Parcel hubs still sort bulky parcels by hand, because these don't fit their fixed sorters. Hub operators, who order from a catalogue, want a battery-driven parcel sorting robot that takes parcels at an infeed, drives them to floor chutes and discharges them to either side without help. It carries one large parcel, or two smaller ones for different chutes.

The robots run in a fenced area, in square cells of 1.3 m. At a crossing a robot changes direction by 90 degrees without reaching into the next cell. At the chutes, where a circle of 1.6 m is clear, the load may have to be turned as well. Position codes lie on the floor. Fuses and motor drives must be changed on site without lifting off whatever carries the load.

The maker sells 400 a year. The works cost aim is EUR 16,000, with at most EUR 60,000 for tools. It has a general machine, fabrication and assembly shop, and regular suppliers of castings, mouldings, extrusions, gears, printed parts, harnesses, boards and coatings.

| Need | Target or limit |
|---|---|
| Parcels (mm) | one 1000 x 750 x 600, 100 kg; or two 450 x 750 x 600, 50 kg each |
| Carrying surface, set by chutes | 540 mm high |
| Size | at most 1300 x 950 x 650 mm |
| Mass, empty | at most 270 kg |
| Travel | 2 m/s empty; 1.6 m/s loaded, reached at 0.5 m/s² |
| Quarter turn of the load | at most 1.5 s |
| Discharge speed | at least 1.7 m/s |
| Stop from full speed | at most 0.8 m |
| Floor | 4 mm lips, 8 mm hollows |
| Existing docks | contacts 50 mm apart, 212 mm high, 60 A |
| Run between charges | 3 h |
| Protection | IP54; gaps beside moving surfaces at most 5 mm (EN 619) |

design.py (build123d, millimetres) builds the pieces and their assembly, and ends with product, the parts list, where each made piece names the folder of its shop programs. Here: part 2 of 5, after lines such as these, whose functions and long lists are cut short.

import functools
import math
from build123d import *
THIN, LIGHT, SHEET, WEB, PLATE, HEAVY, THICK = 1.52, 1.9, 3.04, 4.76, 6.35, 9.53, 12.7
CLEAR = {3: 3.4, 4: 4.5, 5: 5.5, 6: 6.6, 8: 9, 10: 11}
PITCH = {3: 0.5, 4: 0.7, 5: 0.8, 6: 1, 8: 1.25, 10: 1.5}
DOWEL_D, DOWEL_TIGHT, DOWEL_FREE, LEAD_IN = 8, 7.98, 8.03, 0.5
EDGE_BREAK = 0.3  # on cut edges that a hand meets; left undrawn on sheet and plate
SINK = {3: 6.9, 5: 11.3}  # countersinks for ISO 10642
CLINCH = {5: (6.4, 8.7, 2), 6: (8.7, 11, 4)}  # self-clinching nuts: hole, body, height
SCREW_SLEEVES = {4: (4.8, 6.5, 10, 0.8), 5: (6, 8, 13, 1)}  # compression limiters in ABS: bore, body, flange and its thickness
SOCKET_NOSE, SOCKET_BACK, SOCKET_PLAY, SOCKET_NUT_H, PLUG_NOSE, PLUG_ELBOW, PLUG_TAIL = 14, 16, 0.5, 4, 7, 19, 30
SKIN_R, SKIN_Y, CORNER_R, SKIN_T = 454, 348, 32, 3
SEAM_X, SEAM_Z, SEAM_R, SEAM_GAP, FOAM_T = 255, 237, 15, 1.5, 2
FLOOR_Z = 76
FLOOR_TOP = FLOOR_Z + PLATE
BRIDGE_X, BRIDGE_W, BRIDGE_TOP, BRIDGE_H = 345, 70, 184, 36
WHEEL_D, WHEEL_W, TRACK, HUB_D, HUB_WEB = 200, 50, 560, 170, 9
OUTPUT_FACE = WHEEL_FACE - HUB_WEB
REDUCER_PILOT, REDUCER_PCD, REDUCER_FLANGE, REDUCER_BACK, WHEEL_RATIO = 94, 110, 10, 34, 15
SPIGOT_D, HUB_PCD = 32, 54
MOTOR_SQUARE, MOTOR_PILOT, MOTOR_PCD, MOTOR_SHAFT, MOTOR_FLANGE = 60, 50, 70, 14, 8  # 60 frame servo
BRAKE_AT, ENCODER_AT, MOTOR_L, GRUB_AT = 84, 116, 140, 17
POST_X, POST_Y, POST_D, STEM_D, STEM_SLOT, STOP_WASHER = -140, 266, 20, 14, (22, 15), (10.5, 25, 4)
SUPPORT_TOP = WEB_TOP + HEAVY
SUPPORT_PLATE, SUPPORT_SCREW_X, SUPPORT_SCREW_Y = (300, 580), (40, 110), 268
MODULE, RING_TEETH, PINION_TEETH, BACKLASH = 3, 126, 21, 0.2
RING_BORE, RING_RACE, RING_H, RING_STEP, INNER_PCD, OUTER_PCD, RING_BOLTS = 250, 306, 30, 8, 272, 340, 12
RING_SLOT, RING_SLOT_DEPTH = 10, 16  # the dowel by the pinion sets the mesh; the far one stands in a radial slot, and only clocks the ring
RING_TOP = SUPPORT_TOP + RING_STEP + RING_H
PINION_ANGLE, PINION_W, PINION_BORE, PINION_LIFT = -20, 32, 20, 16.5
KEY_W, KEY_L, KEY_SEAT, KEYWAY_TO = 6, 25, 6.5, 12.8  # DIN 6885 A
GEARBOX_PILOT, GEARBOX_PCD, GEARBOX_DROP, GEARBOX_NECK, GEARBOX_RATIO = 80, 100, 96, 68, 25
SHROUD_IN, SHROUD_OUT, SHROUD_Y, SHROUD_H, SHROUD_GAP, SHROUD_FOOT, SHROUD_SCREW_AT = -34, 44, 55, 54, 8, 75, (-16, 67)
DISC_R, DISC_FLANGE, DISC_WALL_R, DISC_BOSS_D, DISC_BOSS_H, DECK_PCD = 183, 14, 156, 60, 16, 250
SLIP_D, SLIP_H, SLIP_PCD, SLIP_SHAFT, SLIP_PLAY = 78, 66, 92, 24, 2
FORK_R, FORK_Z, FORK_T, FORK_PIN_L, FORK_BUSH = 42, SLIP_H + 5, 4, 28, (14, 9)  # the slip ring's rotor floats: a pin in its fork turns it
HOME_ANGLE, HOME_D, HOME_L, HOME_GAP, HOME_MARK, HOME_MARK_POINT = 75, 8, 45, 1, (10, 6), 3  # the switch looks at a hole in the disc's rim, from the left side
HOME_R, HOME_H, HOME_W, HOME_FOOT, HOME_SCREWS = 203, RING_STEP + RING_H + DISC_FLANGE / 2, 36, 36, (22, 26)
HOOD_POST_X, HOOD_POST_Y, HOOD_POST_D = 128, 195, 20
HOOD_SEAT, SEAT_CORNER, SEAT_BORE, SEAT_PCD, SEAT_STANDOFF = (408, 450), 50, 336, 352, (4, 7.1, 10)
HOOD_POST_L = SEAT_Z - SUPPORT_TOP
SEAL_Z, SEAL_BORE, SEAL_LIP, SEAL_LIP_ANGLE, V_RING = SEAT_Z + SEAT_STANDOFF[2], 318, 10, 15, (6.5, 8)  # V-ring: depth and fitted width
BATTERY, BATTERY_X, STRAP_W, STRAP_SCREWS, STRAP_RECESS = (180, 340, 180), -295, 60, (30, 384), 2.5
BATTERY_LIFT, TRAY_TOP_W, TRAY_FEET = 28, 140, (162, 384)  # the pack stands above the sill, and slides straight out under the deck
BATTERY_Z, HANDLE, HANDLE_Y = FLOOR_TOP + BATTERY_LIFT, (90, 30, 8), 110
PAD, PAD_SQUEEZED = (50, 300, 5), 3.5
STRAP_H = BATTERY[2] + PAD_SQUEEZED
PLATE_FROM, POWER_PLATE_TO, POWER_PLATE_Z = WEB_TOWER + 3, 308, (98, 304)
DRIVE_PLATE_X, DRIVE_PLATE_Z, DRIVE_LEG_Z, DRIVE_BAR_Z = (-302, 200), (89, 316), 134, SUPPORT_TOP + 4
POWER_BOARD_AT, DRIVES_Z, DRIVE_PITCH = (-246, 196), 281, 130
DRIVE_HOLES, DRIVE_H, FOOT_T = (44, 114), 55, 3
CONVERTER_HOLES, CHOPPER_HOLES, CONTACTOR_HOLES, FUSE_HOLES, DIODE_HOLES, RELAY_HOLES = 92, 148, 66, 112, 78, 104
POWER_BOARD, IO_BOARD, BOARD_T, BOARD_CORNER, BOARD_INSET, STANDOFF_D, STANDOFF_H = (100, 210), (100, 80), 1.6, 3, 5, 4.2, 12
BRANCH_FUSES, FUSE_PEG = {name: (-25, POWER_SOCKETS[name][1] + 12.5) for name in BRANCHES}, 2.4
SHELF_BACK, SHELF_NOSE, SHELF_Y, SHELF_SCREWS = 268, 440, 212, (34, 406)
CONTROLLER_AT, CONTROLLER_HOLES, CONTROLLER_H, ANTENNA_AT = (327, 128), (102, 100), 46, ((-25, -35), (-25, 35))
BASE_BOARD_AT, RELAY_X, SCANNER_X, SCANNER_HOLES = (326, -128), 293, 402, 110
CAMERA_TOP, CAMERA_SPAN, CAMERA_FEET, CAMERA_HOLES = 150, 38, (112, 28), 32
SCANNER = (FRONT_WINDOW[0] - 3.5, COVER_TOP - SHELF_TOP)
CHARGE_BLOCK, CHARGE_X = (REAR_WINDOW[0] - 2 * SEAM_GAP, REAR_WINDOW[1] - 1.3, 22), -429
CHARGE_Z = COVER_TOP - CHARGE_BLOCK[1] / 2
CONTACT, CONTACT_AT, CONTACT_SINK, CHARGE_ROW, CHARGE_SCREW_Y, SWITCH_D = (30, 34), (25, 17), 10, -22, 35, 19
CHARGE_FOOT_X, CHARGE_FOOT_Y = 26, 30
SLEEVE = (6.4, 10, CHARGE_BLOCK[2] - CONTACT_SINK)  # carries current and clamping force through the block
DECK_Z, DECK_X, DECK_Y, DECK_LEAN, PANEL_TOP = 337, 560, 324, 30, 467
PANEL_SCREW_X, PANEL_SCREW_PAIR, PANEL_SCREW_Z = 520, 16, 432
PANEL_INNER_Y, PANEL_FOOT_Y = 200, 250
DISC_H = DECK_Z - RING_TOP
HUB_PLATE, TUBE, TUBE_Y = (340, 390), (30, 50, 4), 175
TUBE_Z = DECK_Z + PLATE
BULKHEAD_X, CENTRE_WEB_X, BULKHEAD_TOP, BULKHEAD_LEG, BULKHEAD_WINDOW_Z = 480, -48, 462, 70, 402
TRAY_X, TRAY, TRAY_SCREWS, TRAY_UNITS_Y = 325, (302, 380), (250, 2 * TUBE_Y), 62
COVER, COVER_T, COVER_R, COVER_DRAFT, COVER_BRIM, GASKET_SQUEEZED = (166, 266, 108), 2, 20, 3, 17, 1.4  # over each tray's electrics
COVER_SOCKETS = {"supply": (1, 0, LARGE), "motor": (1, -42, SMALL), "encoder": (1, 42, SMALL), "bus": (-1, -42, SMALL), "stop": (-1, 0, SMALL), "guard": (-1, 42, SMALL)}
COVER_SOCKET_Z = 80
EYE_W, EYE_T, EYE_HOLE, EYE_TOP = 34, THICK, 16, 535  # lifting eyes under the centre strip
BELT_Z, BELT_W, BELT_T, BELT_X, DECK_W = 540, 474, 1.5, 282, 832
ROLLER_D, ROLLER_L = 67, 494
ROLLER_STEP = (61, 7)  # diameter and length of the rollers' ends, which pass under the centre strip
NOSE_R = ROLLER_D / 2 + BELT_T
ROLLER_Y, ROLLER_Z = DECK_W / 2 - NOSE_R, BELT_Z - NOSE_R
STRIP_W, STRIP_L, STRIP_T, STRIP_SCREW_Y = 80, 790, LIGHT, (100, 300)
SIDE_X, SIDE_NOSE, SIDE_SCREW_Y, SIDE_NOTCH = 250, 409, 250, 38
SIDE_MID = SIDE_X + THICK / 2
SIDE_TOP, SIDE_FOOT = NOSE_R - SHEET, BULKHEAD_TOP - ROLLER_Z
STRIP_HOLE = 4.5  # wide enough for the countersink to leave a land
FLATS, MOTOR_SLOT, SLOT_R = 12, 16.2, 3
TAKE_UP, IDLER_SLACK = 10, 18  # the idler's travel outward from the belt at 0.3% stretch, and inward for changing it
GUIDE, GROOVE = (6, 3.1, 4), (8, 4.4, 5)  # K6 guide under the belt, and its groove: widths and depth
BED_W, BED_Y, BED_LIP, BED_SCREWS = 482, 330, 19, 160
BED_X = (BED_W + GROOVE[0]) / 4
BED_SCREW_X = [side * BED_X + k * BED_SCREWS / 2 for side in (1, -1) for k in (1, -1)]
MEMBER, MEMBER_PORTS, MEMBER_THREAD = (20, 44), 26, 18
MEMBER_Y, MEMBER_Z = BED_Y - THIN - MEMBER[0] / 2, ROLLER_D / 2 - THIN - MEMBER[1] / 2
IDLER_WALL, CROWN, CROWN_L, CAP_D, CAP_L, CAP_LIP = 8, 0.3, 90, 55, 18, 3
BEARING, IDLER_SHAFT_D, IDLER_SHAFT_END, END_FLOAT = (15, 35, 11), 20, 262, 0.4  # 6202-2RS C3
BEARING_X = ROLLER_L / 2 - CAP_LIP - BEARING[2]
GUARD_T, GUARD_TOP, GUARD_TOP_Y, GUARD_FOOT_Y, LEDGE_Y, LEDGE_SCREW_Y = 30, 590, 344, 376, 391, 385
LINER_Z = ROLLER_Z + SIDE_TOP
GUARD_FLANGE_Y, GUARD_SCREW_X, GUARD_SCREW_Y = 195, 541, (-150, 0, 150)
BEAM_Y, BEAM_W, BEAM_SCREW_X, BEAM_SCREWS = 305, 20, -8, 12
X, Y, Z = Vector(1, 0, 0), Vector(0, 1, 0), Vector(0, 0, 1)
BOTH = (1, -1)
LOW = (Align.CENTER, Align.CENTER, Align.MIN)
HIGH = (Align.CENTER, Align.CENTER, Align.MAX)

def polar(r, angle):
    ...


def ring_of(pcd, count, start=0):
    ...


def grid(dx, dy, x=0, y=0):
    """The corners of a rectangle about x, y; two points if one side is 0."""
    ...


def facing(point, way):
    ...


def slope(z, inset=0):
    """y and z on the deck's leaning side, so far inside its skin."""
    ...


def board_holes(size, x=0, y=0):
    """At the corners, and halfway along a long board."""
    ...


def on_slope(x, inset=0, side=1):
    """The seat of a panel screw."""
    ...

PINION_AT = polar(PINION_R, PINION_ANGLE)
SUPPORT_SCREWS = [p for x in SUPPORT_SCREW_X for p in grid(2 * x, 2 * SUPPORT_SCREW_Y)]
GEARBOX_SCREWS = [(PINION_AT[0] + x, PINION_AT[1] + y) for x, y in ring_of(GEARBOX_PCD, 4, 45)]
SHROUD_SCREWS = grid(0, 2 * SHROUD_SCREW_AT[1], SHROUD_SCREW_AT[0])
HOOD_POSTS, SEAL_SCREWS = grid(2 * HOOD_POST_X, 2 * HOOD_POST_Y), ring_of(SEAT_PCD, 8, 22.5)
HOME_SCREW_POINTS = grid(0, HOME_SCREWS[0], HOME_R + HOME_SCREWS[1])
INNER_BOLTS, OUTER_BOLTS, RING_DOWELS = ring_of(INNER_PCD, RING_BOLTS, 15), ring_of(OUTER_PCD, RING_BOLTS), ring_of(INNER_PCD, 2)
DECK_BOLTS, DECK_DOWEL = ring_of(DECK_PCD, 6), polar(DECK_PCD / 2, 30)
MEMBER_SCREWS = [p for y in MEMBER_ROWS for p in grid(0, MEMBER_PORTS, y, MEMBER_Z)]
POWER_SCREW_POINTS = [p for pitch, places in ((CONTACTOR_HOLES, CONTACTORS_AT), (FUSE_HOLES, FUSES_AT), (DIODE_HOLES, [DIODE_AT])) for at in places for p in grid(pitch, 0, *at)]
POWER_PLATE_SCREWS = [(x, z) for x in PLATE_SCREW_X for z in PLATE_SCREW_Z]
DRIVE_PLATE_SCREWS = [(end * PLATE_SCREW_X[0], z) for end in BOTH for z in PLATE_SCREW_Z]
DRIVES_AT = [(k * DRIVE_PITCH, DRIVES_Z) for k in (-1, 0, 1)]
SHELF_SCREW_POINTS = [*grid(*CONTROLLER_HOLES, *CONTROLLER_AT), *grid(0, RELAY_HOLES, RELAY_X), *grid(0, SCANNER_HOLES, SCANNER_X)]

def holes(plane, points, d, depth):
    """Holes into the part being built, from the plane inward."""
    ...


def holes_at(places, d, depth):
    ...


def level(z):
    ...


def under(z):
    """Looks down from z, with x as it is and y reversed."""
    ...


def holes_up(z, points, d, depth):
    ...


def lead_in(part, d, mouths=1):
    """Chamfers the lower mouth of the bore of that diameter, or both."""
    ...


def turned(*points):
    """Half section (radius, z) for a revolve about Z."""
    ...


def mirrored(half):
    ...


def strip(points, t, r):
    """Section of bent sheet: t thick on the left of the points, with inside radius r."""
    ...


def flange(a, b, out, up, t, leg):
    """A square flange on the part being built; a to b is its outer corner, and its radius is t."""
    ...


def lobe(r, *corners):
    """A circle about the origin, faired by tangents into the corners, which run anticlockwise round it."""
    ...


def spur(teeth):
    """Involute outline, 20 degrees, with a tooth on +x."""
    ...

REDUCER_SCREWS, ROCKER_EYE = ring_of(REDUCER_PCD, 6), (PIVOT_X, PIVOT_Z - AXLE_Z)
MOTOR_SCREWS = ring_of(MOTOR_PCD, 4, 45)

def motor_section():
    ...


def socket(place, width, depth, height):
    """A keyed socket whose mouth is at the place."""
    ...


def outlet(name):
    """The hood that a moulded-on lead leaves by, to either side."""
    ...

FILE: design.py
def make_servo_encoder():
    with BuildPart() as encoder:
        extrude(level(-ENCODER_AT) * motor_section(), amount=MOTOR_L - ENCODER_AT, dir=-Z)
        outlet("encoder")
        holes(level(-ENCODER_AT), [(0, 0)], 40, 16)
    return encoder.part


def make_servo_rotor():
    shaft = MOTOR_SHAFT / 2
    with BuildPart() as rotor:
        revolve(turned((0, 30), (shaft - 0.5, 30), (shaft, 29.5), (shaft, -15), (16, -15), (16, -75), (shaft, -75), (shaft, -89), (22, -89), (22, -93.7),
                       (5, -93.7), (5, -124), (17, -124), (17, -126), (0, -126)), Axis.Z)
        with Locations((shaft, 0, 18)):
            Box(4, 5, 20)  # DIN 6885 key, 5 x 5 x 20
    return rotor.part


GRUB_SEAT = Plane((0, 14, GRUB_AT), z_dir=Y)


def input_shaft(reach):
    """A reducer's keyed input, from the motor's face."""
    with BuildPart() as shaft:
        revolve(turned((0, 31), (MOTOR_SHAFT / 2, 31), (MOTOR_SHAFT / 2, 5), (14, 5), (14, 34), (8, 34), (8, reach), (0, reach)), Axis.Z)
        with Locations((MOTOR_SHAFT / 2, 0, 18)):
            Box(4.6, 5, 26, mode=Mode.SUBTRACT)
        holes(GRUB_SEAT, [(0, 0)], 5, 14)
    return shaft.part


def motor_adapter(plane):
    """The square seat for a servo, behind the plane."""
    with BuildSketch(plane) as seat:
        RectangleRounded(MOTOR_SQUARE + 2, MOTOR_SQUARE + 2, 4)
    extrude(seat.sketch, amount=-10)
    holes(plane, [(0, 0)], MOTOR_PILOT, 3.5)
    holes(plane, MOTOR_SCREWS, 5, 10)


def key_hole(plane, upward):
    """The way to the set screw of a reducer's input."""
    holes(Plane(plane.origin - plane.z_dir * GRUB_AT + upward * 46, z_dir=upward), [(0, 0)], 9, 46)


# Wheel unit; z = 0 is the rocker's inner face
HUB_SCREWS = ring_of(HUB_PCD, 6)


def make_reducer_housing():
    nose = OUTPUT_FACE - 6
    with BuildPart() as housing:
        revolve(turned((0, 10 - REDUCER_BACK), (44, 10 - REDUCER_BACK), (44, -REDUCER_FLANGE), (63, -REDUCER_FLANGE), (63, 0), (REDUCER_PILOT / 2 - 0.02, 0), (REDUCER_PILOT / 2 - 0.02, THICK),
                       (45, THICK + 2), (45, nose - 2), (43, nose), (36, nose), (36, 1), (0, 1)), Axis.Z)
        motor_adapter(under(-REDUCER_BACK))
        key_hole(under(-REDUCER_BACK), Y)
        holes(level(1), [(0, 0)], 28.2, REDUCER_BACK)
        holes(level(0), REDUCER_SCREWS, CLEAR[6], REDUCER_FLANGE)
    return housing.part


def make_reducer_sun():
    return input_shaft(68)


def make_reducer_output():
    with BuildPart() as output:
        revolve(turned((9, 1.1), (35.95, 1.1), (35.95, 14), (30, 14), (30, 42), (35.95, 42), (35.95, OUTPUT_FACE), (SPIGOT_D / 2 - 0.02, OUTPUT_FACE), (SPIGOT_D / 2 - 0.02, OUTPUT_FACE + 6),
                       (SPIGOT_D / 2 - 1, OUTPUT_FACE + 7), (0, OUTPUT_FACE + 7), (0, 35), (9, 35)), Axis.Z)
        holes(level(OUTPUT_FACE), HUB_SCREWS, 8, 14)
    return output.part


HUB_L, HUB_MOUTH_BREAK = WHEEL_W + 4, 1.5  # the mouth's wall stays as cast, so its chamfer is larger
HUB_OUTSIDE = [(HUB_D / 2 - 1, HUB_L), (HUB_D / 2 + 0.12, HUB_L - 2), (HUB_D / 2 + 0.12, HUB_L - WHEEL_W), (HUB_D / 2 + 2, HUB_L - WHEEL_W), (HUB_D / 2 + 2, 0)]
HUB_INSIDE = [(77, 0), (75, HUB_L - HUB_WEB - 4), (71, HUB_L - HUB_WEB), (SPIGOT_D / 2 + 0.5, HUB_L - HUB_WEB), (SPIGOT_D / 2, HUB_L - HUB_WEB + 0.5), (SPIGOT_D / 2, HUB_L)]


def make_wheel_hub():
    with BuildPart() as hub:
        revolve(turned(*HUB_OUTSIDE, *HUB_INSIDE), Axis.Z)
        chamfer(hub.faces().sort_by(Axis.Z)[0].outer_wire().edges(), EDGE_BREAK)
        chamfer(hub.faces().sort_by(Axis.Z)[0].inner_wires()[0].edges(), HUB_MOUTH_BREAK)
        holes(level(HUB_L), HUB_SCREWS, CLEAR[8], HUB_WEB)
    return hub.part


def make_tyre():
    with BuildPart() as tyre:
        Cylinder(WHEEL_D / 2, WHEEL_W, align=LOW)
        fillet(tyre.edges().filter_by(GeomType.CIRCLE), 5)
        Hole(HUB_D / 2)
    return tyre.part


# Turntable
SLIP_SCREWS = ring_of(SLIP_PCD, 3, 60)
SHROUD, HOME = Pos(PINION_AT) * Rot(0, 0, PINION_ANGLE), Rot(0, 0, HOME_ANGLE)


def make_turntable_support():
    with BuildPart() as support:
        with BuildSketch():
            RectangleRounded(*SUPPORT_PLATE, 8)
            with Locations(*grid(0, 2 * POST_Y, POST_X - 10)):
                SlotCenterToCenter(20, 20, mode=Mode.SUBTRACT)
            Circle(RING_RACE / 2 + 8)
            with Locations(PINION_AT):
                add(lobe(61, (-70, 110), (-70, -100)))
            with Locations(SHROUD * Pos(SHROUD_SCREW_AT[0], 0)):
                RectangleRounded(44, 2 * SHROUD_FOOT + 4, 8)
            with Locations((0, -217)):
                RectangleRounded(140, 56, 20, mode=Mode.SUBTRACT)
            with Locations(*ring_of(166, 6, 30)):
                Circle(31, mode=Mode.SUBTRACT)
            Circle(20, mode=Mode.SUBTRACT)
        extrude(amount=HEAVY, dir=Z)
        holes(level(HEAVY), [PINION_AT], GEARBOX_PILOT, HEAVY)
        lead_in(support, GEARBOX_PILOT)
        holes(level(HEAVY), [*GEARBOX_SCREWS, *SUPPORT_SCREWS], CLEAR[6], HEAVY)
        holes(level(HEAVY), HOOD_POSTS, CLEAR[5], HEAVY)
        holes(level(HEAVY), INNER_BOLTS, 8, HEAVY)
        holes(level(HEAVY), RING_DOWELS, DOWEL_TIGHT, HEAVY)
        holes(level(HEAVY), SLIP_SCREWS, 4, HEAVY)
        holes_at([SHROUD * Pos(*p, HEAVY) for p in SHROUD_SCREWS], 4, HEAVY)
        holes_at([HOME * Pos(*p, HEAVY) for p in HOME_SCREW_POINTS], 4, HEAVY)
    return support.part


def race():
    """The balls of the slewing ring, as one ring."""
    with BuildSketch(Plane.XZ) as section:
        with Locations((RING_RACE / 2, (RING_STEP + RING_H) / 2)):
            RegularPolygon(8, 4)
    return section.sketch


def make_slewing_inner():
    with BuildPart() as inner:
        Cylinder(RING_RACE / 2 - 1, RING_H, align=LOW)
        Hole(RING_BORE / 2)
        revolve(race(), Axis.Z)
        holes(level(RING_H), INNER_BOLTS, CLEAR[8], RING_H)
        holes(level(RING_H), RING_DOWELS[:1], DOWEL_FREE, RING_H)
        with BuildSketch():
            with Locations(RING_DOWELS[1]):
                SlotOverall(RING_SLOT, DOWEL_FREE)
        extrude(amount=RING_SLOT_DEPTH, mode=Mode.SUBTRACT)
    return inner.part


def make_slewing_outer():
    with BuildPart() as outer:
        extrude(level(RING_STEP) * spur(RING_TEETH), amount=RING_H, dir=Z)
        holes(level(RING_STEP + RING_H), [(0, 0)], RING_RACE + 2, RING_H)
        revolve(Pos(0.1, 0, 0) * race(), Axis.Z, mode=Mode.SUBTRACT)
        holes(level(RING_STEP + RING_H), OUTER_BOLTS, 8, 16)
    return outer.part


GEARBOX_SEAT = Plane((0, GEARBOX_NECK, -GEARBOX_DROP), x_dir=-X, z_dir=Y)


def make_gearbox_housing():
    with BuildPart() as housing:
        with BuildSketch():
            RectangleRounded(90, 90, 8)
        extrude(amount=-12)
        Cylinder(GEARBOX_PILOT / 2 - 0.02, 3, align=LOW)
        Cylinder(40, GEARBOX_DROP - 34, align=HIGH)
        with BuildSketch(level(-GEARBOX_DROP)):
            RectangleRounded(72, 72, 8)
        extrude(amount=34, both=True)
        with BuildSketch(GEARBOX_SEAT.offset(-10)):
            Circle(28)
        extrude(amount=-24)
        motor_adapter(GEARBOX_SEAT)
        key_hole(GEARBOX_SEAT, Z)
        holes(GEARBOX_SEAT, [(0, 0)], 28.2, GEARBOX_NECK)
        holes(level(-6), [(0, 0)], 60, GEARBOX_DROP + 20)
        holes(level(3), [(0, 0)], 25.1, 10)
        holes(level(0), ring_of(GEARBOX_PCD, 4, 45), 6, 12)
    return housing.part


def make_gearbox_input():
    return input_shaft(GEARBOX_NECK - 9)


def key_outline():
    with BuildSketch(Plane.YZ.offset(KEY_SEAT)) as outline:
        with Locations((0, PINION_LIFT + PINION_W / 2)):
            SlotOverall(KEY_L, KEY_W, rotation=90)
    return outline.sketch


def make_gearbox_output():
    end, r = PINION_LIFT + PINION_W - 1, PINION_BORE / 2 - 0.01
    with BuildPart() as output:
        revolve(turned((0, end), (r - 0.5, end), (r, end - 0.5), (r, PINION_LIFT), (12.5, PINION_LIFT), (12.5, -6.1), (29.9, -6.1), (29.9, -56), (8, -56), (8, -GEARBOX_DROP - 16), (0, -GEARBOX_DROP - 16)), Axis.Z)
        extrude(key_outline(), amount=KEY_W, mode=Mode.SUBTRACT)
        holes(level(end), [(0, 0)], 8, 19)
    return output.part


def make_pinion_key():
    with BuildPart() as key:
        extrude(key_outline(), amount=KEY_W)
    return key.part


def make_pinion():
    with BuildPart() as pinion:
        extrude(spur(PINION_TEETH), amount=PINION_W, dir=Z)
        Hole(PINION_BORE / 2)
        chamfer([e for e in pinion.edges().filter_by(GeomType.CIRCLE) if e.is_closed], 0.5)
        Box(KEYWAY_TO, KEY_W + 0.03, PINION_W, align=(Align.MIN, Align.CENTER, Align.MIN), mode=Mode.SUBTRACT)
    return pinion.part


def make_pinion_shroud():
    """Keeps fingers out of the mesh; x points away from the ring."""
    hat = [(-SHROUD_FOOT, 0), (-SHROUD_Y, 0), (-SHROUD_Y, SHROUD_H - THIN), (SHROUD_Y, SHROUD_H - THIN), (SHROUD_Y, 0), (SHROUD_FOOT, 0)]
    flap = SHROUD_Y - 2 * THIN
    with BuildPart() as shroud:
        extrude(Plane.YZ.offset(SHROUD_IN) * strip(hat, THIN, THIN), amount=SHROUD_OUT - SHROUD_IN - 2 * THIN - 1, dir=X)
        flange((SHROUD_OUT, -flap, SHROUD_H), (SHROUD_OUT, flap, SHROUD_H), X, -Z, THIN, SHROUD_H - SHROUD_GAP)
        with Locations((2 * SHROUD_SCREW_AT[0] - SHROUD_IN, 0, 0)):
            Box(SHROUD_OUT, 2 * SHROUD_FOOT, 2 * SHROUD_GAP, align=(Align.MIN, Align.CENTER, Align.CENTER), mode=Mode.SUBTRACT)
        holes(level(THIN), SHROUD_SCREWS, CLEAR[4], THIN)
    return shroud.part


DISC_LIP = RING_RACE / 2 + 0.95
DISC_OUTSIDE = [(DISC_BOSS_D / 2 - 1, DISC_H + DISC_BOSS_H), (DISC_BOSS_D / 2, DISC_H + DISC_BOSS_H - 1), (DISC_BOSS_D / 2, DISC_H), (DISC_WALL_R - 1, DISC_H), (DISC_WALL_R, DISC_H - 1),
                (DISC_WALL_R + 2, DISC_FLANGE + 2), (DISC_WALL_R + 4, DISC_FLANGE), (DISC_R, DISC_FLANGE), (DISC_R, 0), (DISC_LIP, 0), (DISC_LIP, -3), (DISC_LIP - 1, -4)]
DISC_INSIDE = [(147, -4), (145, DISC_H - 20), (141, DISC_H - 16), (112, DISC_H - 16), (100, DISC_H - 9)]
SLIP_BORE = SLIP_SHAFT + 2 * SLIP_PLAY


def make_turntable_disc():
    with BuildPart() as disc:
        revolve(turned((0, DISC_H + DISC_BOSS_H), *DISC_OUTSIDE, *DISC_INSIDE, (0, DISC_INSIDE[-1][1])), Axis.Z)
        Hole(SLIP_BORE / 2)
        holes(level(DISC_FLANGE), OUTER_BOLTS, CLEAR[8], DISC_FLANGE)
        holes(level(DISC_H), DECK_BOLTS, 8, 16)
        holes(level(DISC_H), [DECK_DOWEL, (FORK_R, 0)], DOWEL_TIGHT, 16)
        mark = HOME * facing((DISC_R, 0, DISC_FLANGE / 2), X)
        holes_at([mark], *HOME_MARK)
        with Locations(mark * Pos(0, 0, -HOME_MARK[1])):
            Cone(0, HOME_MARK[0] / 2, HOME_MARK_POINT, align=HIGH, mode=Mode.SUBTRACT)
    return disc.part


SLIP_TOP = DECK_Z + DISC_BOSS_H + 8 - SUPPORT_TOP


def make_slip_ring_stator():
    with BuildPart() as stator:
        Cylinder(SLIP_PCD / 2 + 6, 4, align=LOW)
        Cylinder(SLIP_D / 2, SLIP_H, align=LOW)
        holes(level(SLIP_H), [(0, 0)], SLIP_SHAFT + 0.1, 6)
        holes(level(SLIP_H - 6), [(0, 0)], 62, SLIP_H - 10)
        holes(level(4), SLIP_SCREWS, CLEAR[4], 4)
    return stator.part


def make_slip_ring_rotor():
    with BuildPart() as rotor:
        revolve(turned((0, 4.1), (30, 4.1), (30, SLIP_H - 6.1), (SLIP_SHAFT / 2, SLIP_H - 6.1), (SLIP_SHAFT / 2, SLIP_TOP - 1), (SLIP_SHAFT / 2 - 1, SLIP_TOP), (0, SLIP_TOP)), Axis.Z)
        with BuildSketch(level(FORK_Z)):
            add(lobe(18, (FORK_R + 12, -13), (FORK_R + 12, 13)))
            with Locations((FORK_R + 10, 0)):
                SlotCenterToCenter(20 + 2 * SLIP_PLAY, FORK_BUSH[0], mode=Mode.SUBTRACT)
        extrude(amount=FORK_T, dir=Z)
    return rotor.part


def make_fork_bush():
    with BuildPart() as bush:
        Cylinder(FORK_BUSH[0] / 2, FORK_BUSH[1], align=LOW)
        chamfer(bush.edges().filter_by(GeomType.CIRCLE), 1.5)
        Hole(DOWEL_D / 2 - 0.15)
    return bush.part


def make_flinger():
    """Turns with the slip ring's shaft, and covers the gap round it; its lip presses on z = 0."""
    r = SLIP_SHAFT / 2 - 0.3
    with BuildPart() as ring:
        revolve(turned((r, 6), (r + 4.3, 6), (r + 4.3, 3), (r + 1.8, 2.6), (r + 4.8, 0.5), (r + 4.3, -0.2), (r, 2)), Axis.Z)
    return ring.part


def make_home_switch():
    with BuildPart() as switch:
        Cylinder(HOME_D / 2, HOME_L, align=HIGH)
    return switch.part


def make_home_bracket():
    """Its origin is on the turntable's axis; the switch screws in from outside."""
    with BuildPart() as bracket:
        extrude(Plane.XZ * strip([(HOME_R, HOME_H + 12), (HOME_R, 0), (HOME_R + HOME_FOOT, 0)], WEB, WEB), amount=HOME_W / 2, both=True)
        holes(Plane.YZ.offset(HOME_R + WEB), [(0, HOME_H)], HOME_D, WEB)
        holes(level(WEB), HOME_SCREW_POINTS, CLEAR[4], WEB)
    return bracket.part


POST_SCREW_DEPTH = 14


def make_hood_post():
    with BuildPart() as post:
        Cylinder(HOOD_POST_D / 2, HOOD_POST_L, align=LOW)
        holes(level(HOOD_POST_L), [(0, 0)], 5, POST_SCREW_DEPTH)
        holes_up(0, [(0, 0)], 5, POST_SCREW_DEPTH)
    return post.part


def make_hood_seat():
    """Bears the hood all round its opening, against the roof foam; its standoffs set the foam's squeeze."""
    with BuildPart() as seat:
        with BuildSketch():
            RectangleRounded(*HOOD_SEAT, SEAT_CORNER)
        extrude(amount=WEB)
        Hole(SEAT_BORE / 2)
        holes(level(WEB), SEAL_SCREWS, SEAT_STANDOFF[1], WEB)
        with Locations(*((*p, WEB) for p in HOOD_POSTS)):
            CounterSinkHole(CLEAR[5] / 2, SINK[5] / 2, counter_sink_angle=90)
    return seat.part


def make_seal_plate():
    """The V-ring runs under its inner edge, and the roof foam lies under its outer part; its turned-up edges lead the hood in."""
    edge, (out, rise) = HOOD_SEAT[0] / 2, polar(SEAL_LIP, SEAL_LIP_ANGLE)
    with BuildPart() as plate:
        extrude(Plane.YZ * strip([(-edge - out, rise), (-edge, 0), (edge, 0), (edge + out, rise)], THIN, THIN), amount=edge, both=True)
        holes(level(THIN), [(0, 0)], SEAL_BORE, THIN)
        holes(level(THIN), SEAL_SCREWS, CLEAR[4], THIN)
    return plate.part


def make_v_ring():
    """As fitted, stretched 7% onto the disc's wall; its lip presses on z = 0."""
    (r0, z0), (r1, z1) = DISC_OUTSIDE[4:6]
    wall = lambda z: (r0 + (r1 - r0) * (SEAL_Z - RING_TOP + z - z0) / (z1 - z0) - 0.03, z)
    foot, root, rim = wall(-V_RING[1]), wall(-3), wall(-V_RING[1])[0] + V_RING[0]
    with BuildPart() as ring:
        revolve(turned(foot, (rim, foot[1]), (rim, -5), (root[0] + 2, -4), (rim + 0.5, -1), (rim, 0.3), root), Axis.Z)
    return ring.part


# Electrics and what carries them
BATTERY_PLUG, BATTERY_DATA = (BATTERY[0] / 2 + 12, 110, 112), (BATTERY[0] / 2 + 10, -110, 112)
DRIVE_SOCKETS = {"supply": -40, "motor": -20, "encoder": 0, "bus": 20, "stop": 40}
CONTROLLER_PORTS = {"board": -48, "sensor": -24, "battery": 0, "camera": 24, "bus": 48}
DRIVE_TOP = DRIVE_H + 10
CONTACTOR_H, FUSE_H, CONVERTER_H, RELAY_H, STUD_PITCH, CHOPPER_PLUG = 62, 30, 38, 62, 24, (-50, 0, 46)
FUSE_X, TAP_X, TAP_OUTLET, BLADE_GRIP = 14, -28, (-42, 0, 26), 0.05
BLADE_FUSE, BLADE, BLADE_PITCH = (5, 19, 12), (0.65, 5.2, 6.5), 9.3  # ISO 8820-3 type C


def make_battery():
    """Two handles to pull it by, one folded flat on top to carry it, and a recess for the strap at each side."""
    length, reach, bar = HANDLE
    pulls = [(Plane((-BATTERY[0] / 2, side * HANDLE_Y, 50), x_dir=Z, z_dir=Y), 2 * reach) for side in BOTH]
    with BuildPart() as battery:
        Box(*BATTERY, align=LOW)
        fillet(battery.edges(), 4)
        with Locations(*grid(0, BATTERY[1])):
            Box(STRAP_W + 1, 2 * STRAP_RECESS, BATTERY[2], align=LOW, mode=Mode.SUBTRACT)
        for grip, width in (*pulls, (Plane((60, 0, BATTERY[2]), x_dir=Y, z_dir=Z), reach + 2 * bar)):
            with BuildSketch(grip):
                RectangleRounded(length, width, 12)
                RectangleRounded(length - 2 * bar, width - 2 * bar, 12 - bar, mode=Mode.SUBTRACT)
            extrude(amount=bar, both=True)
        socket(Plane(BATTERY_PLUG, x_dir=Y, z_dir=X).location, 36, 24, 13)
        socket(Plane(BATTERY_DATA, x_dir=Y, z_dir=X).location, 16, 16, 11)
    return battery.part


def make_battery_tray():
    half, reach, top = TRAY_TOP_W / 2 - LIGHT, BATTERY[0] / 2, BATTERY_LIFT - LIGHT
    with BuildPart() as tray:
        extrude(Plane.XZ * strip([(-reach, 0), (-half, 0), (-half, top), (half, top), (half, 0), (reach, 0)], LIGHT, LIGHT), amount=STRAP_SCREWS[1] / 2 + 12, both=True)
        holes(level(BATTERY_LIFT), grid(*STRAP_SCREWS), CLINCH[6][0], LIGHT)
        holes(level(LIGHT), grid(*TRAY_FEET), CLEAR[5], LIGHT)
    return tray.part


def make_battery_strap():
    half, foot = BATTERY[1] / 2 - STRAP_RECESS + 0.5, STRAP_SCREWS[1] / 2 + 12
    with BuildPart() as strap:
        extrude(Plane.YZ * strip([(-foot, 0), (-half, 0), (-half, STRAP_H), (half, STRAP_H), (half, 0), (foot, 0)], LIGHT, LIGHT), amount=STRAP_W / 2, both=True)
        holes(level(LIGHT), grid(*STRAP_SCREWS), CLEAR[6], LIGHT)
    return strap.part


def make_battery_pad():
    with BuildPart() as pad:
        Box(*PAD, align=HIGH)
    return pad.part


def foot(length, width, points):
    """The mounting foot of a bought unit, for M4 screws."""
    with BuildSketch() as outline:
        RectangleRounded(length, width, 4)
        with Locations(*points):
            Circle(CLEAR[4] / 2, mode=Mode.SUBTRACT)
    extrude(outline.sketch, amount=FOOT_T)


def make_servo_drive():
    with BuildPart() as drive:
        foot(64, 126, grid(*DRIVE_HOLES))
        Box(62, 100, DRIVE_H, align=LOW)
        for y in DRIVE_SOCKETS.values():
            socket(Pos(0, y, DRIVE_TOP), 34, 14, 11)
    return drive.part


def make_contactor():
    with BuildPart() as contactor:
        foot(CONTACTOR_HOLES + 12, 44, grid(CONTACTOR_HOLES, 0))
        Cylinder(22, CONTACTOR_H - 10, align=LOW)
        with Locations(*grid(STUD_PITCH, 0)):
            Cylinder(5, CONTACTOR_H, align=LOW)
        socket(Pos(0, -14, CONTACTOR_H - 4), 10, 7, 7)
    return contactor.part


def make_main_fuse():
    """A bolt-down fuse between two studs, and a tap with a holder for a blade fuse."""
    with BuildPart() as fuse:
        foot(FUSE_HOLES + 12, 30, grid(FUSE_HOLES, 0))
        Box(FUSE_HOLES - 14, 28, FUSE_H - 10, align=LOW)
        with Locations((FUSE_X, 0)):
            Box(26, 18, FUSE_H - 3, align=LOW)
            with Locations(*grid(2 * STUD_PITCH, 0)):
                Cylinder(5, FUSE_H, align=LOW)
        with Locations(*((*p, FUSE_H - 10) for p in grid(0, BLADE_PITCH, TAP_X))):
            Box(BLADE[0] - BLADE_GRIP, BLADE[1], BLADE[2] + 1, align=HIGH, mode=Mode.SUBTRACT)
        socket(Pos(TAP_OUTLET), 10, 12, 7)
    return fuse.part


def make_tap_fuse():
    with BuildPart() as fuse:
        Box(*BLADE_FUSE, align=LOW)
        with Locations(*grid(0, BLADE_PITCH)):
            Box(*BLADE, align=HIGH)
    return fuse.part


def make_charge_diode():
    with BuildPart() as diode:
        foot(DIODE_HOLES + 12, 32, grid(DIODE_HOLES, 0))
        Box(DIODE_HOLES - 14, 30, FUSE_H - 10, align=LOW)
        with Locations(*grid(2 * STUD_PITCH, 0)):
            Cylinder(5, FUSE_H, align=LOW)
    return diode.part


def make_converter():
    with BuildPart() as converter:
        foot(CONVERTER_HOLES + 12, 56, grid(CONVERTER_HOLES, 0))
        Box(76, 56, CONVERTER_H - 8, align=LOW)
        for x in BOTH:
            socket(Pos(x * STUD_PITCH, 0, CONVERTER_H), 14, 20, 9)
    return converter.part


def make_brake_chopper():
    with BuildPart() as chopper:
        foot(CHOPPER_HOLES + 12, 56, grid(CHOPPER_HOLES, 0))
        Box(132, 56, CHOPPER_PLUG[2] - 8, align=LOW)
        socket(Pos(CHOPPER_PLUG), 14, 20, 9)
    return chopper.part


def make_safety_relay():
    with BuildPart() as relay:
        foot(47, RELAY_HOLES + 12, grid(0, RELAY_HOLES))
        Box(45, 88, RELAY_H - 8, align=LOW)
        for y in (-30, 0, 30):
            socket(Pos(0, y, RELAY_H), 40, 18, 9)
    return relay.part


def make_controller():
    with BuildPart() as controller:
        foot(CONTROLLER_HOLES[0] + 12, 120, grid(*CONTROLLER_HOLES))
        Box(88, 120, CONTROLLER_H, align=LOW)
        for y in CONTROLLER_PORTS.values():
            socket(Pos(20, y, CONTROLLER_H + 8), 18, 16, 9)
        holes(level(CONTROLLER_H), ANTENNA_AT, 6, 8)
    return controller.part

def make_antenna():
    with BuildPart() as antenna:
        revolve(turned((0, -6), (3, -6), (3, 0), (5, 0), (5, 14), (3.5, 48), (0, 50)), Axis.Z)
    return antenna.part


SCANNER_BACK = SCANNER_X + 8


def make_obstacle_sensor():
    """Its origin is under its two screws."""
    width, height = SCANNER
    with BuildPart() as sensor:
        with BuildSketch():
            with Locations((-SCANNER_X, 0)):
                Circle(SKIN_R - 2)
            with Locations((SCANNER_BACK - SCANNER_X, 0)):
                Rectangle(60, width, align=(Align.MIN, Align.CENTER), mode=Mode.INTERSECT)
        extrude(amount=height)
        foot(24, SCANNER_HOLES + 16, grid(0, SCANNER_HOLES))
        socket(facing((0, 0, 30), -X), 14, 14, 9)
        holes(Plane.YZ.offset(SKIN_R - SCANNER_X), [(y, height / 2) for y in (-58, 0, 58)], 16, 8)
        holes(Plane.YZ.offset(SKIN_R - SCANNER_X), [(-58, 8)], 7, 7)  # its status lamp
    return sensor.part


def bare_board(size, pegs=()):
    with BuildPart() as board:
        with BuildSketch():
            RectangleRounded(*size, BOARD_CORNER)
        extrude(amount=BOARD_T)
        holes(level(BOARD_T), board_holes(size), 3.2, BOARD_T)
        if pegs:
            holes(level(BOARD_T), pegs, FUSE_PEG, BOARD_T)
    return board.part


def make_power_board():
    return bare_board(POWER_BOARD, BRANCH_FUSES.values())


def make_io_board():
    return bare_board(IO_BOARD)


def make_power_plate():
    """It lies flat: x to the rear, y up."""
    low, high = POWER_PLATE_Z
    with BuildPart() as plate:
        with BuildSketch():
            with Locations((PLATE_FROM, low)):
                RectangleRounded(POWER_PLATE_TO - PLATE_FROM, high - low, 6, align=(Align.MIN, Align.MIN))
        extrude(amount=PLATE)
        holes(level(PLATE), POWER_PLATE_SCREWS, CLEAR[5], PLATE)
        holes(level(PLATE), POWER_SCREW_POINTS, 4, PLATE)
    return plate.part


def make_drive_plate():
    """It lies flat: x forward, y up. It bridges the wheel box, with the drives on its bar and the power board on its rear leg."""
    (rear, front), (low, high) = DRIVE_PLATE_X, DRIVE_PLATE_Z
    opening = [(-PLATE_FROM, low), (-PLATE_FROM, DRIVE_BAR_Z), (PLATE_FROM, DRIVE_BAR_Z), (PLATE_FROM, DRIVE_LEG_Z)]
    with BuildPart() as plate:
        with BuildSketch() as outline:
            Polygon((rear, low), *opening, (front, DRIVE_LEG_Z), (front, high), (-front, high), (rear, POWER_PLATE_Z[1]), align=None)
            fillet(outline.vertices(), 4)
        extrude(amount=PLATE)
        holes(level(PLATE), DRIVE_PLATE_SCREWS, CLEAR[5], PLATE)
        holes(level(PLATE), [p for at in DRIVES_AT for p in grid(*DRIVE_HOLES[::-1], *at)], 4, PLATE)
        holes(level(PLATE), board_holes(POWER_BOARD, *POWER_BOARD_AT), STANDOFF_D, PLATE)
    return plate.part


def make_control_shelf():
    with BuildPart() as shelf:
        with BuildSketch() as outline:
            side = [(SHELF_NOSE, 70), (385, 180), (372, SHELF_Y), (SHELF_BACK, SHELF_Y)]
            Polygon(*side, *((x, -y) for x, y in side[::-1]), align=None)
            fillet(outline.vertices(), 6)
        extrude(amount=WEB)
        holes(level(WEB), grid(*SHELF_SCREWS, BRIDGE_X), CLEAR[4], WEB)
        holes(level(WEB), SHELF_SCREW_POINTS, 4, WEB)
        holes(level(WEB), board_holes(IO_BOARD, *BASE_BOARD_AT), STANDOFF_D, WEB)
    return shelf.part


CAMERA_H = CAMERA_TOP - FLOOR_Z + LIGHT


def make_camera_bracket():
    """Goes up through the floor with the camera on it."""
    reach, top = CAMERA_FEET[0] / 2 + 9, CAMERA_H - LIGHT
    with BuildPart() as bracket:
        extrude(Plane.XZ * strip([(-reach, 0), (-CAMERA_SPAN, 0), (-CAMERA_SPAN, top), (CAMERA_SPAN, top), (CAMERA_SPAN, 0), (reach, 0)], LIGHT, LIGHT), amount=25, both=True)
        holes(level(LIGHT), grid(*CAMERA_FEET), CLEAR[5], LIGHT)
        holes(level(CAMERA_H), grid(CAMERA_HOLES, 0), CLEAR[4], LIGHT)
        holes(level(CAMERA_H), [(0, 0)], 16, LIGHT)
    return bracket.part


def make_code_camera():
    with BuildPart() as camera:
        with BuildSketch():
            RectangleRounded(50, 50, 5)
        extrude(amount=-34)
        revolve(turned((0, -34), (27, -34), (27, -44), (14, -44), (12, -38), (8, -38), (8, -46), (0, -46)), Axis.Z)
        Cylinder(7.9, 10, align=LOW)
        holes(level(0), grid(CAMERA_HOLES, 0), 4, 8)
    return camera.part


CHARGE_H = CHARGE_Z - FLOOR_TOP
CONTACTS, CHARGE_SCREWS = grid(2 * CONTACT_AT[0], 0, 0, CONTACT_AT[1]), grid(2 * CHARGE_SCREW_Y, 0, 0, CHARGE_ROW)


def make_charge_bracket():
    face = Plane((WEB, 0, CHARGE_H), x_dir=Y, z_dir=X)
    with BuildPart() as bracket:
        extrude(Plane.XZ * strip([(0, CHARGE_H + CHARGE_BLOCK[1] / 2), (0, 0), (CHARGE_FOOT_X + 10, 0)], WEB, WEB), amount=CHARGE_BLOCK[0] / 2, both=True)
        holes(face, CONTACTS, 34, WEB)
        holes(face, [(0, CHARGE_ROW)], 32, WEB)
        holes(face, CHARGE_SCREWS, 4, WEB)
        holes(level(WEB), grid(0, 2 * CHARGE_FOOT_Y, CHARGE_FOOT_X), CLEAR[5], WEB)
    return bracket.part


def contact_outline(play=0):
    with BuildSketch() as outline:
        RectangleRounded(CONTACT[0] + 2 * play, CONTACT[1] + 2 * play, 5 + play)
    return outline.sketch


def make_charge_block():
    face = level(CHARGE_BLOCK[2])
    with BuildPart() as block:
        Box(*CHARGE_BLOCK, align=LOW)
        for p in CONTACTS:
            extrude(face * Pos(*p) * contact_outline(0.2), amount=-CONTACT_SINK, mode=Mode.SUBTRACT)
        holes(face, CONTACTS, SLEEVE[1] + 0.2, CHARGE_BLOCK[2])
        holes(face, CHARGE_SCREWS, CLEAR[4], CHARGE_BLOCK[2])
        holes(face, CHARGE_SCREWS, 10, 6)
        holes(face, [(0, CHARGE_ROW)], SWITCH_D + 0.5, CHARGE_BLOCK[2])
        holes(face, [(0, CHARGE_ROW)], 25, 6)
    return block.part


def make_charge_contact():
    with BuildPart() as contact:
        extrude(contact_outline(), amount=PLATE)
        Hole(3)
    return contact.part


def make_cable_lug():
    with BuildPart() as lug:
        Cylinder(6.5, 2, align=LOW)
        with Locations((0, -9.5, 0)):
            Cylinder(4, 12, align=LOW)
        holes(level(2), [(0, 0)], 6.4, 2)
    return lug.part


def make_main_switch():
    with BuildPart() as switch:
        revolve(turned((0, 5), (7, 5), (7, 3), (11, 3), (11, 0), (SWITCH_D / 2, 0), (SWITCH_D / 2, -32), (0, -32)), Axis.Z)
    return switch.part


# Deck frame, MIG welded
def make_hub_plate():
    with BuildPart() as plate:
        with BuildSketch():
            RectangleRounded(*HUB_PLATE, 8)
        extrude(amount=PLATE)
        Hole(DISC_BOSS_D / 2 + 0.2)
        holes(level(PLATE), DECK_BOLTS, CLEAR[8], PLATE)
        holes(level(PLATE), [DECK_DOWEL], DOWEL_FREE, PLATE)
    return plate.part


def make_deck_tube():
    width, height, wall = TUBE
    with BuildPart() as tube:
        with BuildSketch(Plane.YZ):
            RectangleRounded(width, height, 2 * wall)
            RectangleRounded(width - 2 * wall, height - 2 * wall, wall, mode=Mode.SUBTRACT)
        extrude(amount=BULKHEAD_X, both=True)
        holes_up(-height / 2, [p for end in BOTH for p in grid(TRAY_SCREWS[0], 0, end * TRAY_X)], 4, wall)
    return tube.part


def bulkhead(bottom, top_leg, side_leg):
    """The web, from x = 0, with its top flange and the two leaning ones for the side panels."""
    edge, lean = THIN + 2 * SHEET, math.radians(DECK_LEAN)
    (y0, z0), (y1, z1) = slope(bottom, edge), slope(BULKHEAD_TOP - 2 * SHEET, edge)
    with BuildSketch(Plane.YZ) as web:
        Polygon((-y0, z0), (y0, z0), (y1, z1), (-y1, z1), align=None)
        with Locations((0, BULKHEAD_WINDOW_Z)):
            RectangleRounded(260, 64, 20, mode=Mode.SUBTRACT)
        with Locations(*grid(530, 0, 0, BULKHEAD_WINDOW_Z)):
            RectangleRounded(100, 64, 20, mode=Mode.SUBTRACT)
    extrude(web.sketch, amount=SHEET)
    flange((0, -SIDE_SCREW_Y - 60, BULKHEAD_TOP), (0, SIDE_SCREW_Y + 60, BULKHEAD_TOP), Z, X, SHEET, top_leg)
    for side in BOTH:
        a, b = ((0, side * y, z) for y, z in (slope(PANEL_SCREW_Z - 40, THIN), slope(PANEL_SCREW_Z + 16, THIN)))
        flange(a, b, Vector(0, side * math.cos(lean), -math.sin(lean)), X, SHEET, side_leg)


def panel_nuts(x):
    """Behind a bulkhead's leaning flanges, about x."""
    return [on_slope(x + k * PANEL_SCREW_PAIR / 2, THIN + SHEET, side) * Rot(180, 0, 0) for side in BOTH for k in BOTH]


FOOT_NUTS = [Pos(x - BULKHEAD_X, y, DECK_Z + THIN + SHEET) for x, y in [*grid(0, 2 * PANEL_FOOT_Y, PANEL_SCREW_X), *((GUARD_SCREW_X, y) for y in GUARD_SCREW_Y)]]
END_NUTS, CENTRE_NUTS = [*panel_nuts(PANEL_SCREW_X - BULKHEAD_X), *FOOT_NUTS], panel_nuts(-CENTRE_WEB_X)


def make_end_bulkhead():
    bottom = DECK_Z + THIN
    with BuildPart() as end:
        bulkhead(bottom + 2 * SHEET, BULKHEAD_LEG, BULKHEAD_LEG - 10)
        flange((0, -PANEL_FOOT_Y - 20, bottom), (0, PANEL_FOOT_Y + 20, bottom), -Z, X, SHEET, BULKHEAD_LEG)
        holes(level(BULKHEAD_TOP), grid(0, 2 * SIDE_SCREW_Y, BELT_X + SIDE_MID - BULKHEAD_X), CLINCH[6][0], SHEET)
        holes_at(END_NUTS, CLINCH[5][0], SHEET + 1)
    return end.part


def make_centre_bulkhead():
    with BuildPart() as centre:
        bulkhead(TUBE_Z, 42 - CENTRE_WEB_X, 20 - CENTRE_WEB_X)
        with Locations(*((0, side * TUBE_Y, TUBE_Z) for side in BOTH)):
            Box(3 * SHEET, TUBE[0] + 0.4, 2 * TUBE[1] + 0.4, mode=Mode.SUBTRACT)
        holes(level(BULKHEAD_TOP), grid(2 * (BELT_X - SIDE_MID), 2 * SIDE_SCREW_Y, -CENTRE_WEB_X), CLINCH[6][0], SHEET)
        holes_at(CENTRE_NUTS, CLINCH[5][0], SHEET + 1)
        with Locations(*((-CENTRE_WEB_X, side * (TUBE_Y + 0.2), BULKHEAD_TOP) for side in BOTH)):
            Box(EYE_W + 0.4, EYE_T + 0.4, SHEET, align=HIGH, mode=Mode.SUBTRACT)  # each lifting eye lies against its slot's inner side
    return centre.part


def make_lifting_eye():
    """It lies flat, with its hole on the origin; it stands on a deck tube and passes the centre bulkhead's flange."""
    with BuildPart() as eye:
        with BuildSketch():
            Circle(EYE_W / 2)
            Rectangle(EYE_W, EYE_TOP - EYE_W / 2 - TUBE_Z - TUBE[1], align=(Align.CENTER, Align.MAX))
            Circle(EYE_HOLE / 2, mode=Mode.SUBTRACT)
        extrude(amount=EYE_T / 2, both=True)
    return eye.part


BRIM = (COVER[0] + 2 * COVER_BRIM, COVER[1] + 2 * COVER_BRIM)
COVER_SCREWS = [*(p for along in (200, 0) for p in grid(BRIM[0] - 16, along)), *grid(44, BRIM[1] - 16)]


def make_deck_tray():
    with BuildPart() as tray:
        with BuildSketch():
            RectangleRounded(*TRAY, 6)
        extrude(amount=WEB)
        holes(level(WEB), grid(*TRAY_SCREWS), CLEAR[4] + 0.5, WEB)
        holes(level(WEB), [*grid(*DRIVE_HOLES, 0, -TRAY_UNITS_Y), *COVER_SCREWS], 4, WEB)
        holes(level(WEB), board_holes(IO_BOARD, 0, TRAY_UNITS_Y), STANDOFF_D, WEB)
    return tray.part


@functools.cache
def cover_body(inset):
    """A deck cover as a solid on a slab, so far inside its skin."""
    brim = COVER_T - inset
    less = inset + brim * math.tan(math.radians(COVER_DRAFT))
    with BuildPart() as box:
        with BuildSketch(level(brim)):
            RectangleRounded(COVER[0] - 2 * less, COVER[1] - 2 * less, COVER_R - less)
        extrude(amount=COVER[2] - inset - brim, taper=COVER_DRAFT)
        fillet(box.faces().sort_by(Axis.Z)[-1].edges(), 8 - inset)
        with Locations((0, 0, brim)):
            Box(BRIM[0] + 120, BRIM[1] + 120, 10, align=HIGH)
        fillet([e for e in box.edges() if abs(e.center().Z - brim) < 0.01 and abs(e.center().X) < BRIM[0] / 2 and abs(e.center().Y) < BRIM[1] / 2], 3 + inset)
    return box.part


def brim_outline():
    with BuildSketch() as outline:
        RectangleRounded(*BRIM, 12)
    return outline.sketch


def on_cover(name):
    """A socket's place on the inside of the cover's end wall."""
    (end, x, _), (out, rise) = COVER_SOCKETS[name], polar(1, COVER_DRAFT)
    return Plane((x, end * (COVER[1] / 2 - COVER_SOCKET_Z * rise / out), COVER_SOCKET_Z), x_dir=X, z_dir=(0, end * out, rise)).offset(-COVER_T).location


def make_deck_cover():
    outer, inner = cover_body(0), cover_body(COVER_T)
    with BuildPart() as cover:
        add(outer)
        add(inner, mode=Mode.SUBTRACT)
        extrude(brim_outline(), amount=2 * COVER[2], mode=Mode.INTERSECT)
        holes(level(COVER_T), COVER_SCREWS, SCREW_SLEEVES[4][1], COVER_T)
        for name, (*_, size) in COVER_SOCKETS.items():
            holes_at([on_cover(name) * Pos(0, 0, COVER_T)], size + SOCKET_PLAY, COVER_T + 1)
    return cover.part


def make_cover_gasket():
    with BuildPart() as gasket:
        with BuildSketch():
            add(brim_outline())
            RectangleRounded(COVER[0] + 4, COVER[1] + 4, COVER_R + 2, mode=Mode.SUBTRACT)
        extrude(amount=FOAM_T)
        holes(level(FOAM_T), COVER_SCREWS, SCREW_SLEEVES[4][1], FOAM_T)
    return gasket.part


PANEL_SEATS = [on_slope(x + k * PANEL_SCREW_PAIR / 2) for x in (-PANEL_SCREW_X, 0, PANEL_SCREW_X) for k in BOTH]
PANEL_FEET = grid(2 * PANEL_SCREW_X, 0, 0, PANEL_FOOT_Y)


def make_side_panel():
    y, z = slope(PANEL_TOP)
    with BuildPart() as panel:
        extrude(Plane.YZ * strip([(PANEL_INNER_Y, DECK_Z), slope(DECK_Z), (y, z), (y - 20, z)], THIN, THIN), amount=DECK_X - THIN - 0.5, both=True)
        holes_at(PANEL_SEATS, CLEAR[5] + 0.5, THIN + 1)
        holes_up(DECK_Z, PANEL_FEET, CLEAR[5] + 0.5, THIN)
    return panel.part


# Belt module; its origin is midway between the roller axes
def roller_slots():
    with BuildSketch() as slots:
        with Locations((ROLLER_Y, 0)):
            RectangleRounded(MOTOR_SLOT, FLATS + 0.1, SLOT_R)
        with Locations(((IDLER_SLACK - TAKE_UP) / 2 - ROLLER_Y, 0)):
            RectangleRounded(BEARING[0] + TAKE_UP + IDLER_SLACK, FLATS + 0.1, SLOT_R)
    return slots.sketch


def make_conveyor_side():
    """It lies flat: x along the belt's run, y up."""
    top = Plane((0, SIDE_TOP, 0), x_dir=X, z_dir=Y)
    with BuildPart() as side:
        with BuildSketch():
            end = [(345, SIDE_FOOT), (SIDE_NOSE, -13), (SIDE_NOSE, 13), (LEDGE_Y + 1, SIDE_TOP)]
            Polygon(*end, *((-x, y) for x, y in end[::-1]), align=None)
            add(roller_slots(), mode=Mode.SUBTRACT)
            with Locations(*grid(2 * SIDE_SCREW_Y, 0, 0, SIDE_FOOT + SIDE_NOTCH + 30)):
                RectangleRounded(20, 60, 3, mode=Mode.SUBTRACT)
            with Locations(*grid(MEMBER_Y / 2, 0, 0, -8)):
                SlotOverall(130, 36, mode=Mode.SUBTRACT)
        extrude(amount=THICK / 2, both=True)
        holes(level(THICK / 2), MEMBER_SCREWS, CLEAR[6], THICK)
        holes(top, grid(2 * SIDE_SCREW_Y, 0), CLEAR[6], SIDE_TOP - SIDE_FOOT)
        holes(top, [p for y in STRIP_SCREW_Y for p in grid(2 * y, 0)], 3, 9)
        holes(top, grid(2 * LEDGE_SCREW_Y, 0), 4, 10)
        holes_at([facing((-SIDE_NOSE, 0, 0), -X)], CLEAR[6], SIDE_NOSE - ROLLER_Y)
    return side.part


def member_section():
    """The extrusion: two screw ports and a void."""
    with BuildSketch() as section:
        RectangleRounded(*MEMBER, 2)
        RectangleRounded(MEMBER[0] - 6, MEMBER_PORTS - 12, 2, mode=Mode.SUBTRACT)
        with Locations(*grid(0, MEMBER_PORTS)):
            Circle((6 - PITCH[6]) / 2, mode=Mode.SUBTRACT)
    return section.sketch


def make_cross_member():
    with BuildPart() as member:
        extrude(Plane.YZ * member_section(), amount=SIDE_X, both=True)
        holes_at([facing((end * SIDE_X, *p), end * X) for end in BOTH for p in grid(0, MEMBER_PORTS)], 6, MEMBER_THREAD)
        holes(Plane.XZ.offset(MEMBER[0] / 2), [(x, MEMBER_PORTS / 2) for x in BED_SCREW_X], 4, MEMBER[0])
        with Locations((0, 0, MEMBER[1] / 2 + THIN)):
            Box(GROOVE[0], MEMBER[0], GROOVE[2], align=HIGH, mode=Mode.SUBTRACT)
    return member.part


BED_SEATS = [facing((x, side * BED_Y, MEMBER_Z + MEMBER_PORTS / 2), side * Y) for side in BOTH for x in (BED_SCREWS / 2, -BED_SCREWS / 2)]


def make_slider_bed():
    """One of two; the belt's guide runs in the gap between them."""
    top = ROLLER_D / 2
    with BuildPart() as bed:
        extrude(Plane.YZ * strip([(BED_Y, top - BED_LIP), (BED_Y, top), (-BED_Y, top), (-BED_Y, top - BED_LIP)], THIN, THIN), amount=BED_W / 2 - BED_X, both=True)
        holes_at(BED_SEATS, CLEAR[4], THIN + 1)
    return bed.part


def make_belt():
    """As fitted, stretched by 0.3%."""
    (root, tip, height), r = GUIDE, ROLLER_D / 2
    with BuildPart() as belt:
        with BuildSketch(Plane.XZ) as section:
            half = [(tip / 2, r - height), (root / 2, r), (BELT_W / 2, r), (BELT_W / 2, NOSE_R)]
            Polygon(*half, *((-x, z) for x, z in half[::-1]), align=None)
            mirror(about=Plane.XZ)
        extrude(amount=ROLLER_Y, both=True)
        upper = section.faces().sort_by(Axis.Y)[-1]
        for end in BOTH:
            revolve(Pos(0, end * ROLLER_Y) * Plane.XZ.location * upper, Axis((0, end * ROLLER_Y, 0), -end * X), 180)
    return belt.part


GROOVE_SIDE = [(ROLLER_D / 2 - GROOVE[2], GROOVE[1] / 2), (ROLLER_D / 2, GROOVE[0] / 2)]


def shaft_flats(start):
    """Two flats on each end of the shaft being built, from start outward."""
    with Locations(*((0, side * (FLATS / 2 + 5), end * (start + 20)) for side in BOTH for end in BOTH)):
        Box(30, 10, 40, mode=Mode.SUBTRACT)


MOTOR_SHAFT_END = SIDE_X + THICK + 10


def make_roller_stator():
    with BuildPart() as stator:
        revolve(turned(*mirrored([(25, 160), (11, 160), (11, SIDE_X), (8, SIDE_X), (8, MOTOR_SHAFT_END), (0, MOTOR_SHAFT_END)])), Axis.Z)
        shaft_flats(SIDE_X)
        holes_up(-MOTOR_SHAFT_END, [(0, 0)], 9, 100)
    return stator.part


def make_roller_drum():
    end, r, step = ROLLER_L / 2, ROLLER_STEP[0] / 2, ROLLER_L / 2 - ROLLER_STEP[1]
    with BuildPart() as drum:
        revolve(turned(*mirrored([*GROOVE_SIDE, (ROLLER_D / 2, step), (r, step), (r, end - 1), (r - 1, end), (11.05, end), (11.05, end - 18), (31, end - 18), (31, 160), (25.5, 160)])), Axis.Z)
    return drum.part


IDLER_STEP = ROLLER_L / 2 - ROLLER_STEP[1]
IDLER_OUTSIDE = [(ROLLER_STEP[0] / 2 - EDGE_BREAK, ROLLER_L / 2), (ROLLER_STEP[0] / 2, ROLLER_L / 2 - EDGE_BREAK), (ROLLER_STEP[0] / 2, IDLER_STEP),
                 (ROLLER_D / 2 - CROWN - EDGE_BREAK, IDLER_STEP), (ROLLER_D / 2 - CROWN, IDLER_STEP - EDGE_BREAK), (ROLLER_D / 2, ROLLER_L / 2 - CROWN_L)]
IDLER_INSIDE = [(CAP_D / 2 + 0.5, ROLLER_L / 2), (CAP_D / 2, ROLLER_L / 2 - 1), (CAP_D / 2, ROLLER_L / 2 - CAP_L), (ROLLER_D / 2 - IDLER_WALL, ROLLER_L / 2 - CAP_L)]


def make_idler_tube():
    with BuildPart() as tube:
        revolve(turned(*mirrored([*GROOVE_SIDE, *IDLER_OUTSIDE[::-1], *IDLER_INSIDE])), Axis.Z)
    return tube.part


CAP_OUTSIDE = [(CAP_D / 2 - 0.5, CAP_L), (CAP_D / 2 + 0.02, CAP_L - 1.5), (CAP_D / 2 + 0.02, 0)]
CAP_INSIDE = [(BEARING[1] / 2 + 0.5, CAP_L), (BEARING[1] / 2 - 0.005, CAP_L - 1), (BEARING[1] / 2 - 0.005, CAP_LIP), (12.5, CAP_LIP), (12.5, 0)]


def make_idler_cap():
    with BuildPart() as cap:
        revolve(turned(*CAP_OUTSIDE, *CAP_INSIDE[::-1]), Axis.Z)
    return cap.part


SEAT_R, SEAT_FROM = BEARING[0] / 2 - 0.01, BEARING_X - END_FLOAT / 2  # the still inner rings slide on the shaft
SHAFT_OUTSIDE = [(SEAT_R - 0.8, IDLER_SHAFT_END), (SEAT_R, IDLER_SHAFT_END - 0.8), (SEAT_R, SEAT_FROM), (IDLER_SHAFT_D / 2, SEAT_FROM)]
SHAFT_FLATS_AT = SIDE_X - 0.4


def make_idler_shaft():
    with BuildPart() as shaft:
        revolve(turned(*mirrored([*SHAFT_OUTSIDE[::-1], (0, IDLER_SHAFT_END)])), Axis.Z)
        shaft_flats(SHAFT_FLATS_AT)
        holes(Plane.YZ.offset(IDLER_SHAFT_D / 2), grid(0, 2 * SIDE_MID), 6, IDLER_SHAFT_D)
    return shaft.part


STRIP_SCREWS = [p for y in STRIP_SCREW_Y for p in grid(0, 2 * y, BELT_X - SIDE_MID)]  # into one module only, so that the two needn't line up


def make_centre_strip():
    with BuildPart() as centre:
        with BuildSketch():
            RectangleRounded(STRIP_W, STRIP_L, 3)
        extrude(amount=-STRIP_T)
        with Locations(*STRIP_SCREWS):
            CounterSinkHole(STRIP_HOLE / 2, SINK[3] / 2, counter_sink_angle=90)
    return centre.part


# Guard: plate, cap and liner, TIG welded and dressed; x = 0 is its outer face
LEDGE_Z = LINER_Z + THIN
CAP_LINE = [(GUARD_FOOT_Y, LEDGE_Z + 1), (GUARD_TOP_Y, GUARD_TOP), (-GUARD_TOP_Y, GUARD_TOP), (-GUARD_FOOT_Y, LEDGE_Z + 1)]
BEAM_SEATS = [p for side in BOTH for p in grid(0, BEAM_SCREWS, BEAM_SCREW_X, side * BEAM_Y)]
LEDGE_SEATS = grid(0, 2 * LEDGE_SCREW_Y, BELT_X + SIDE_MID - DECK_X)
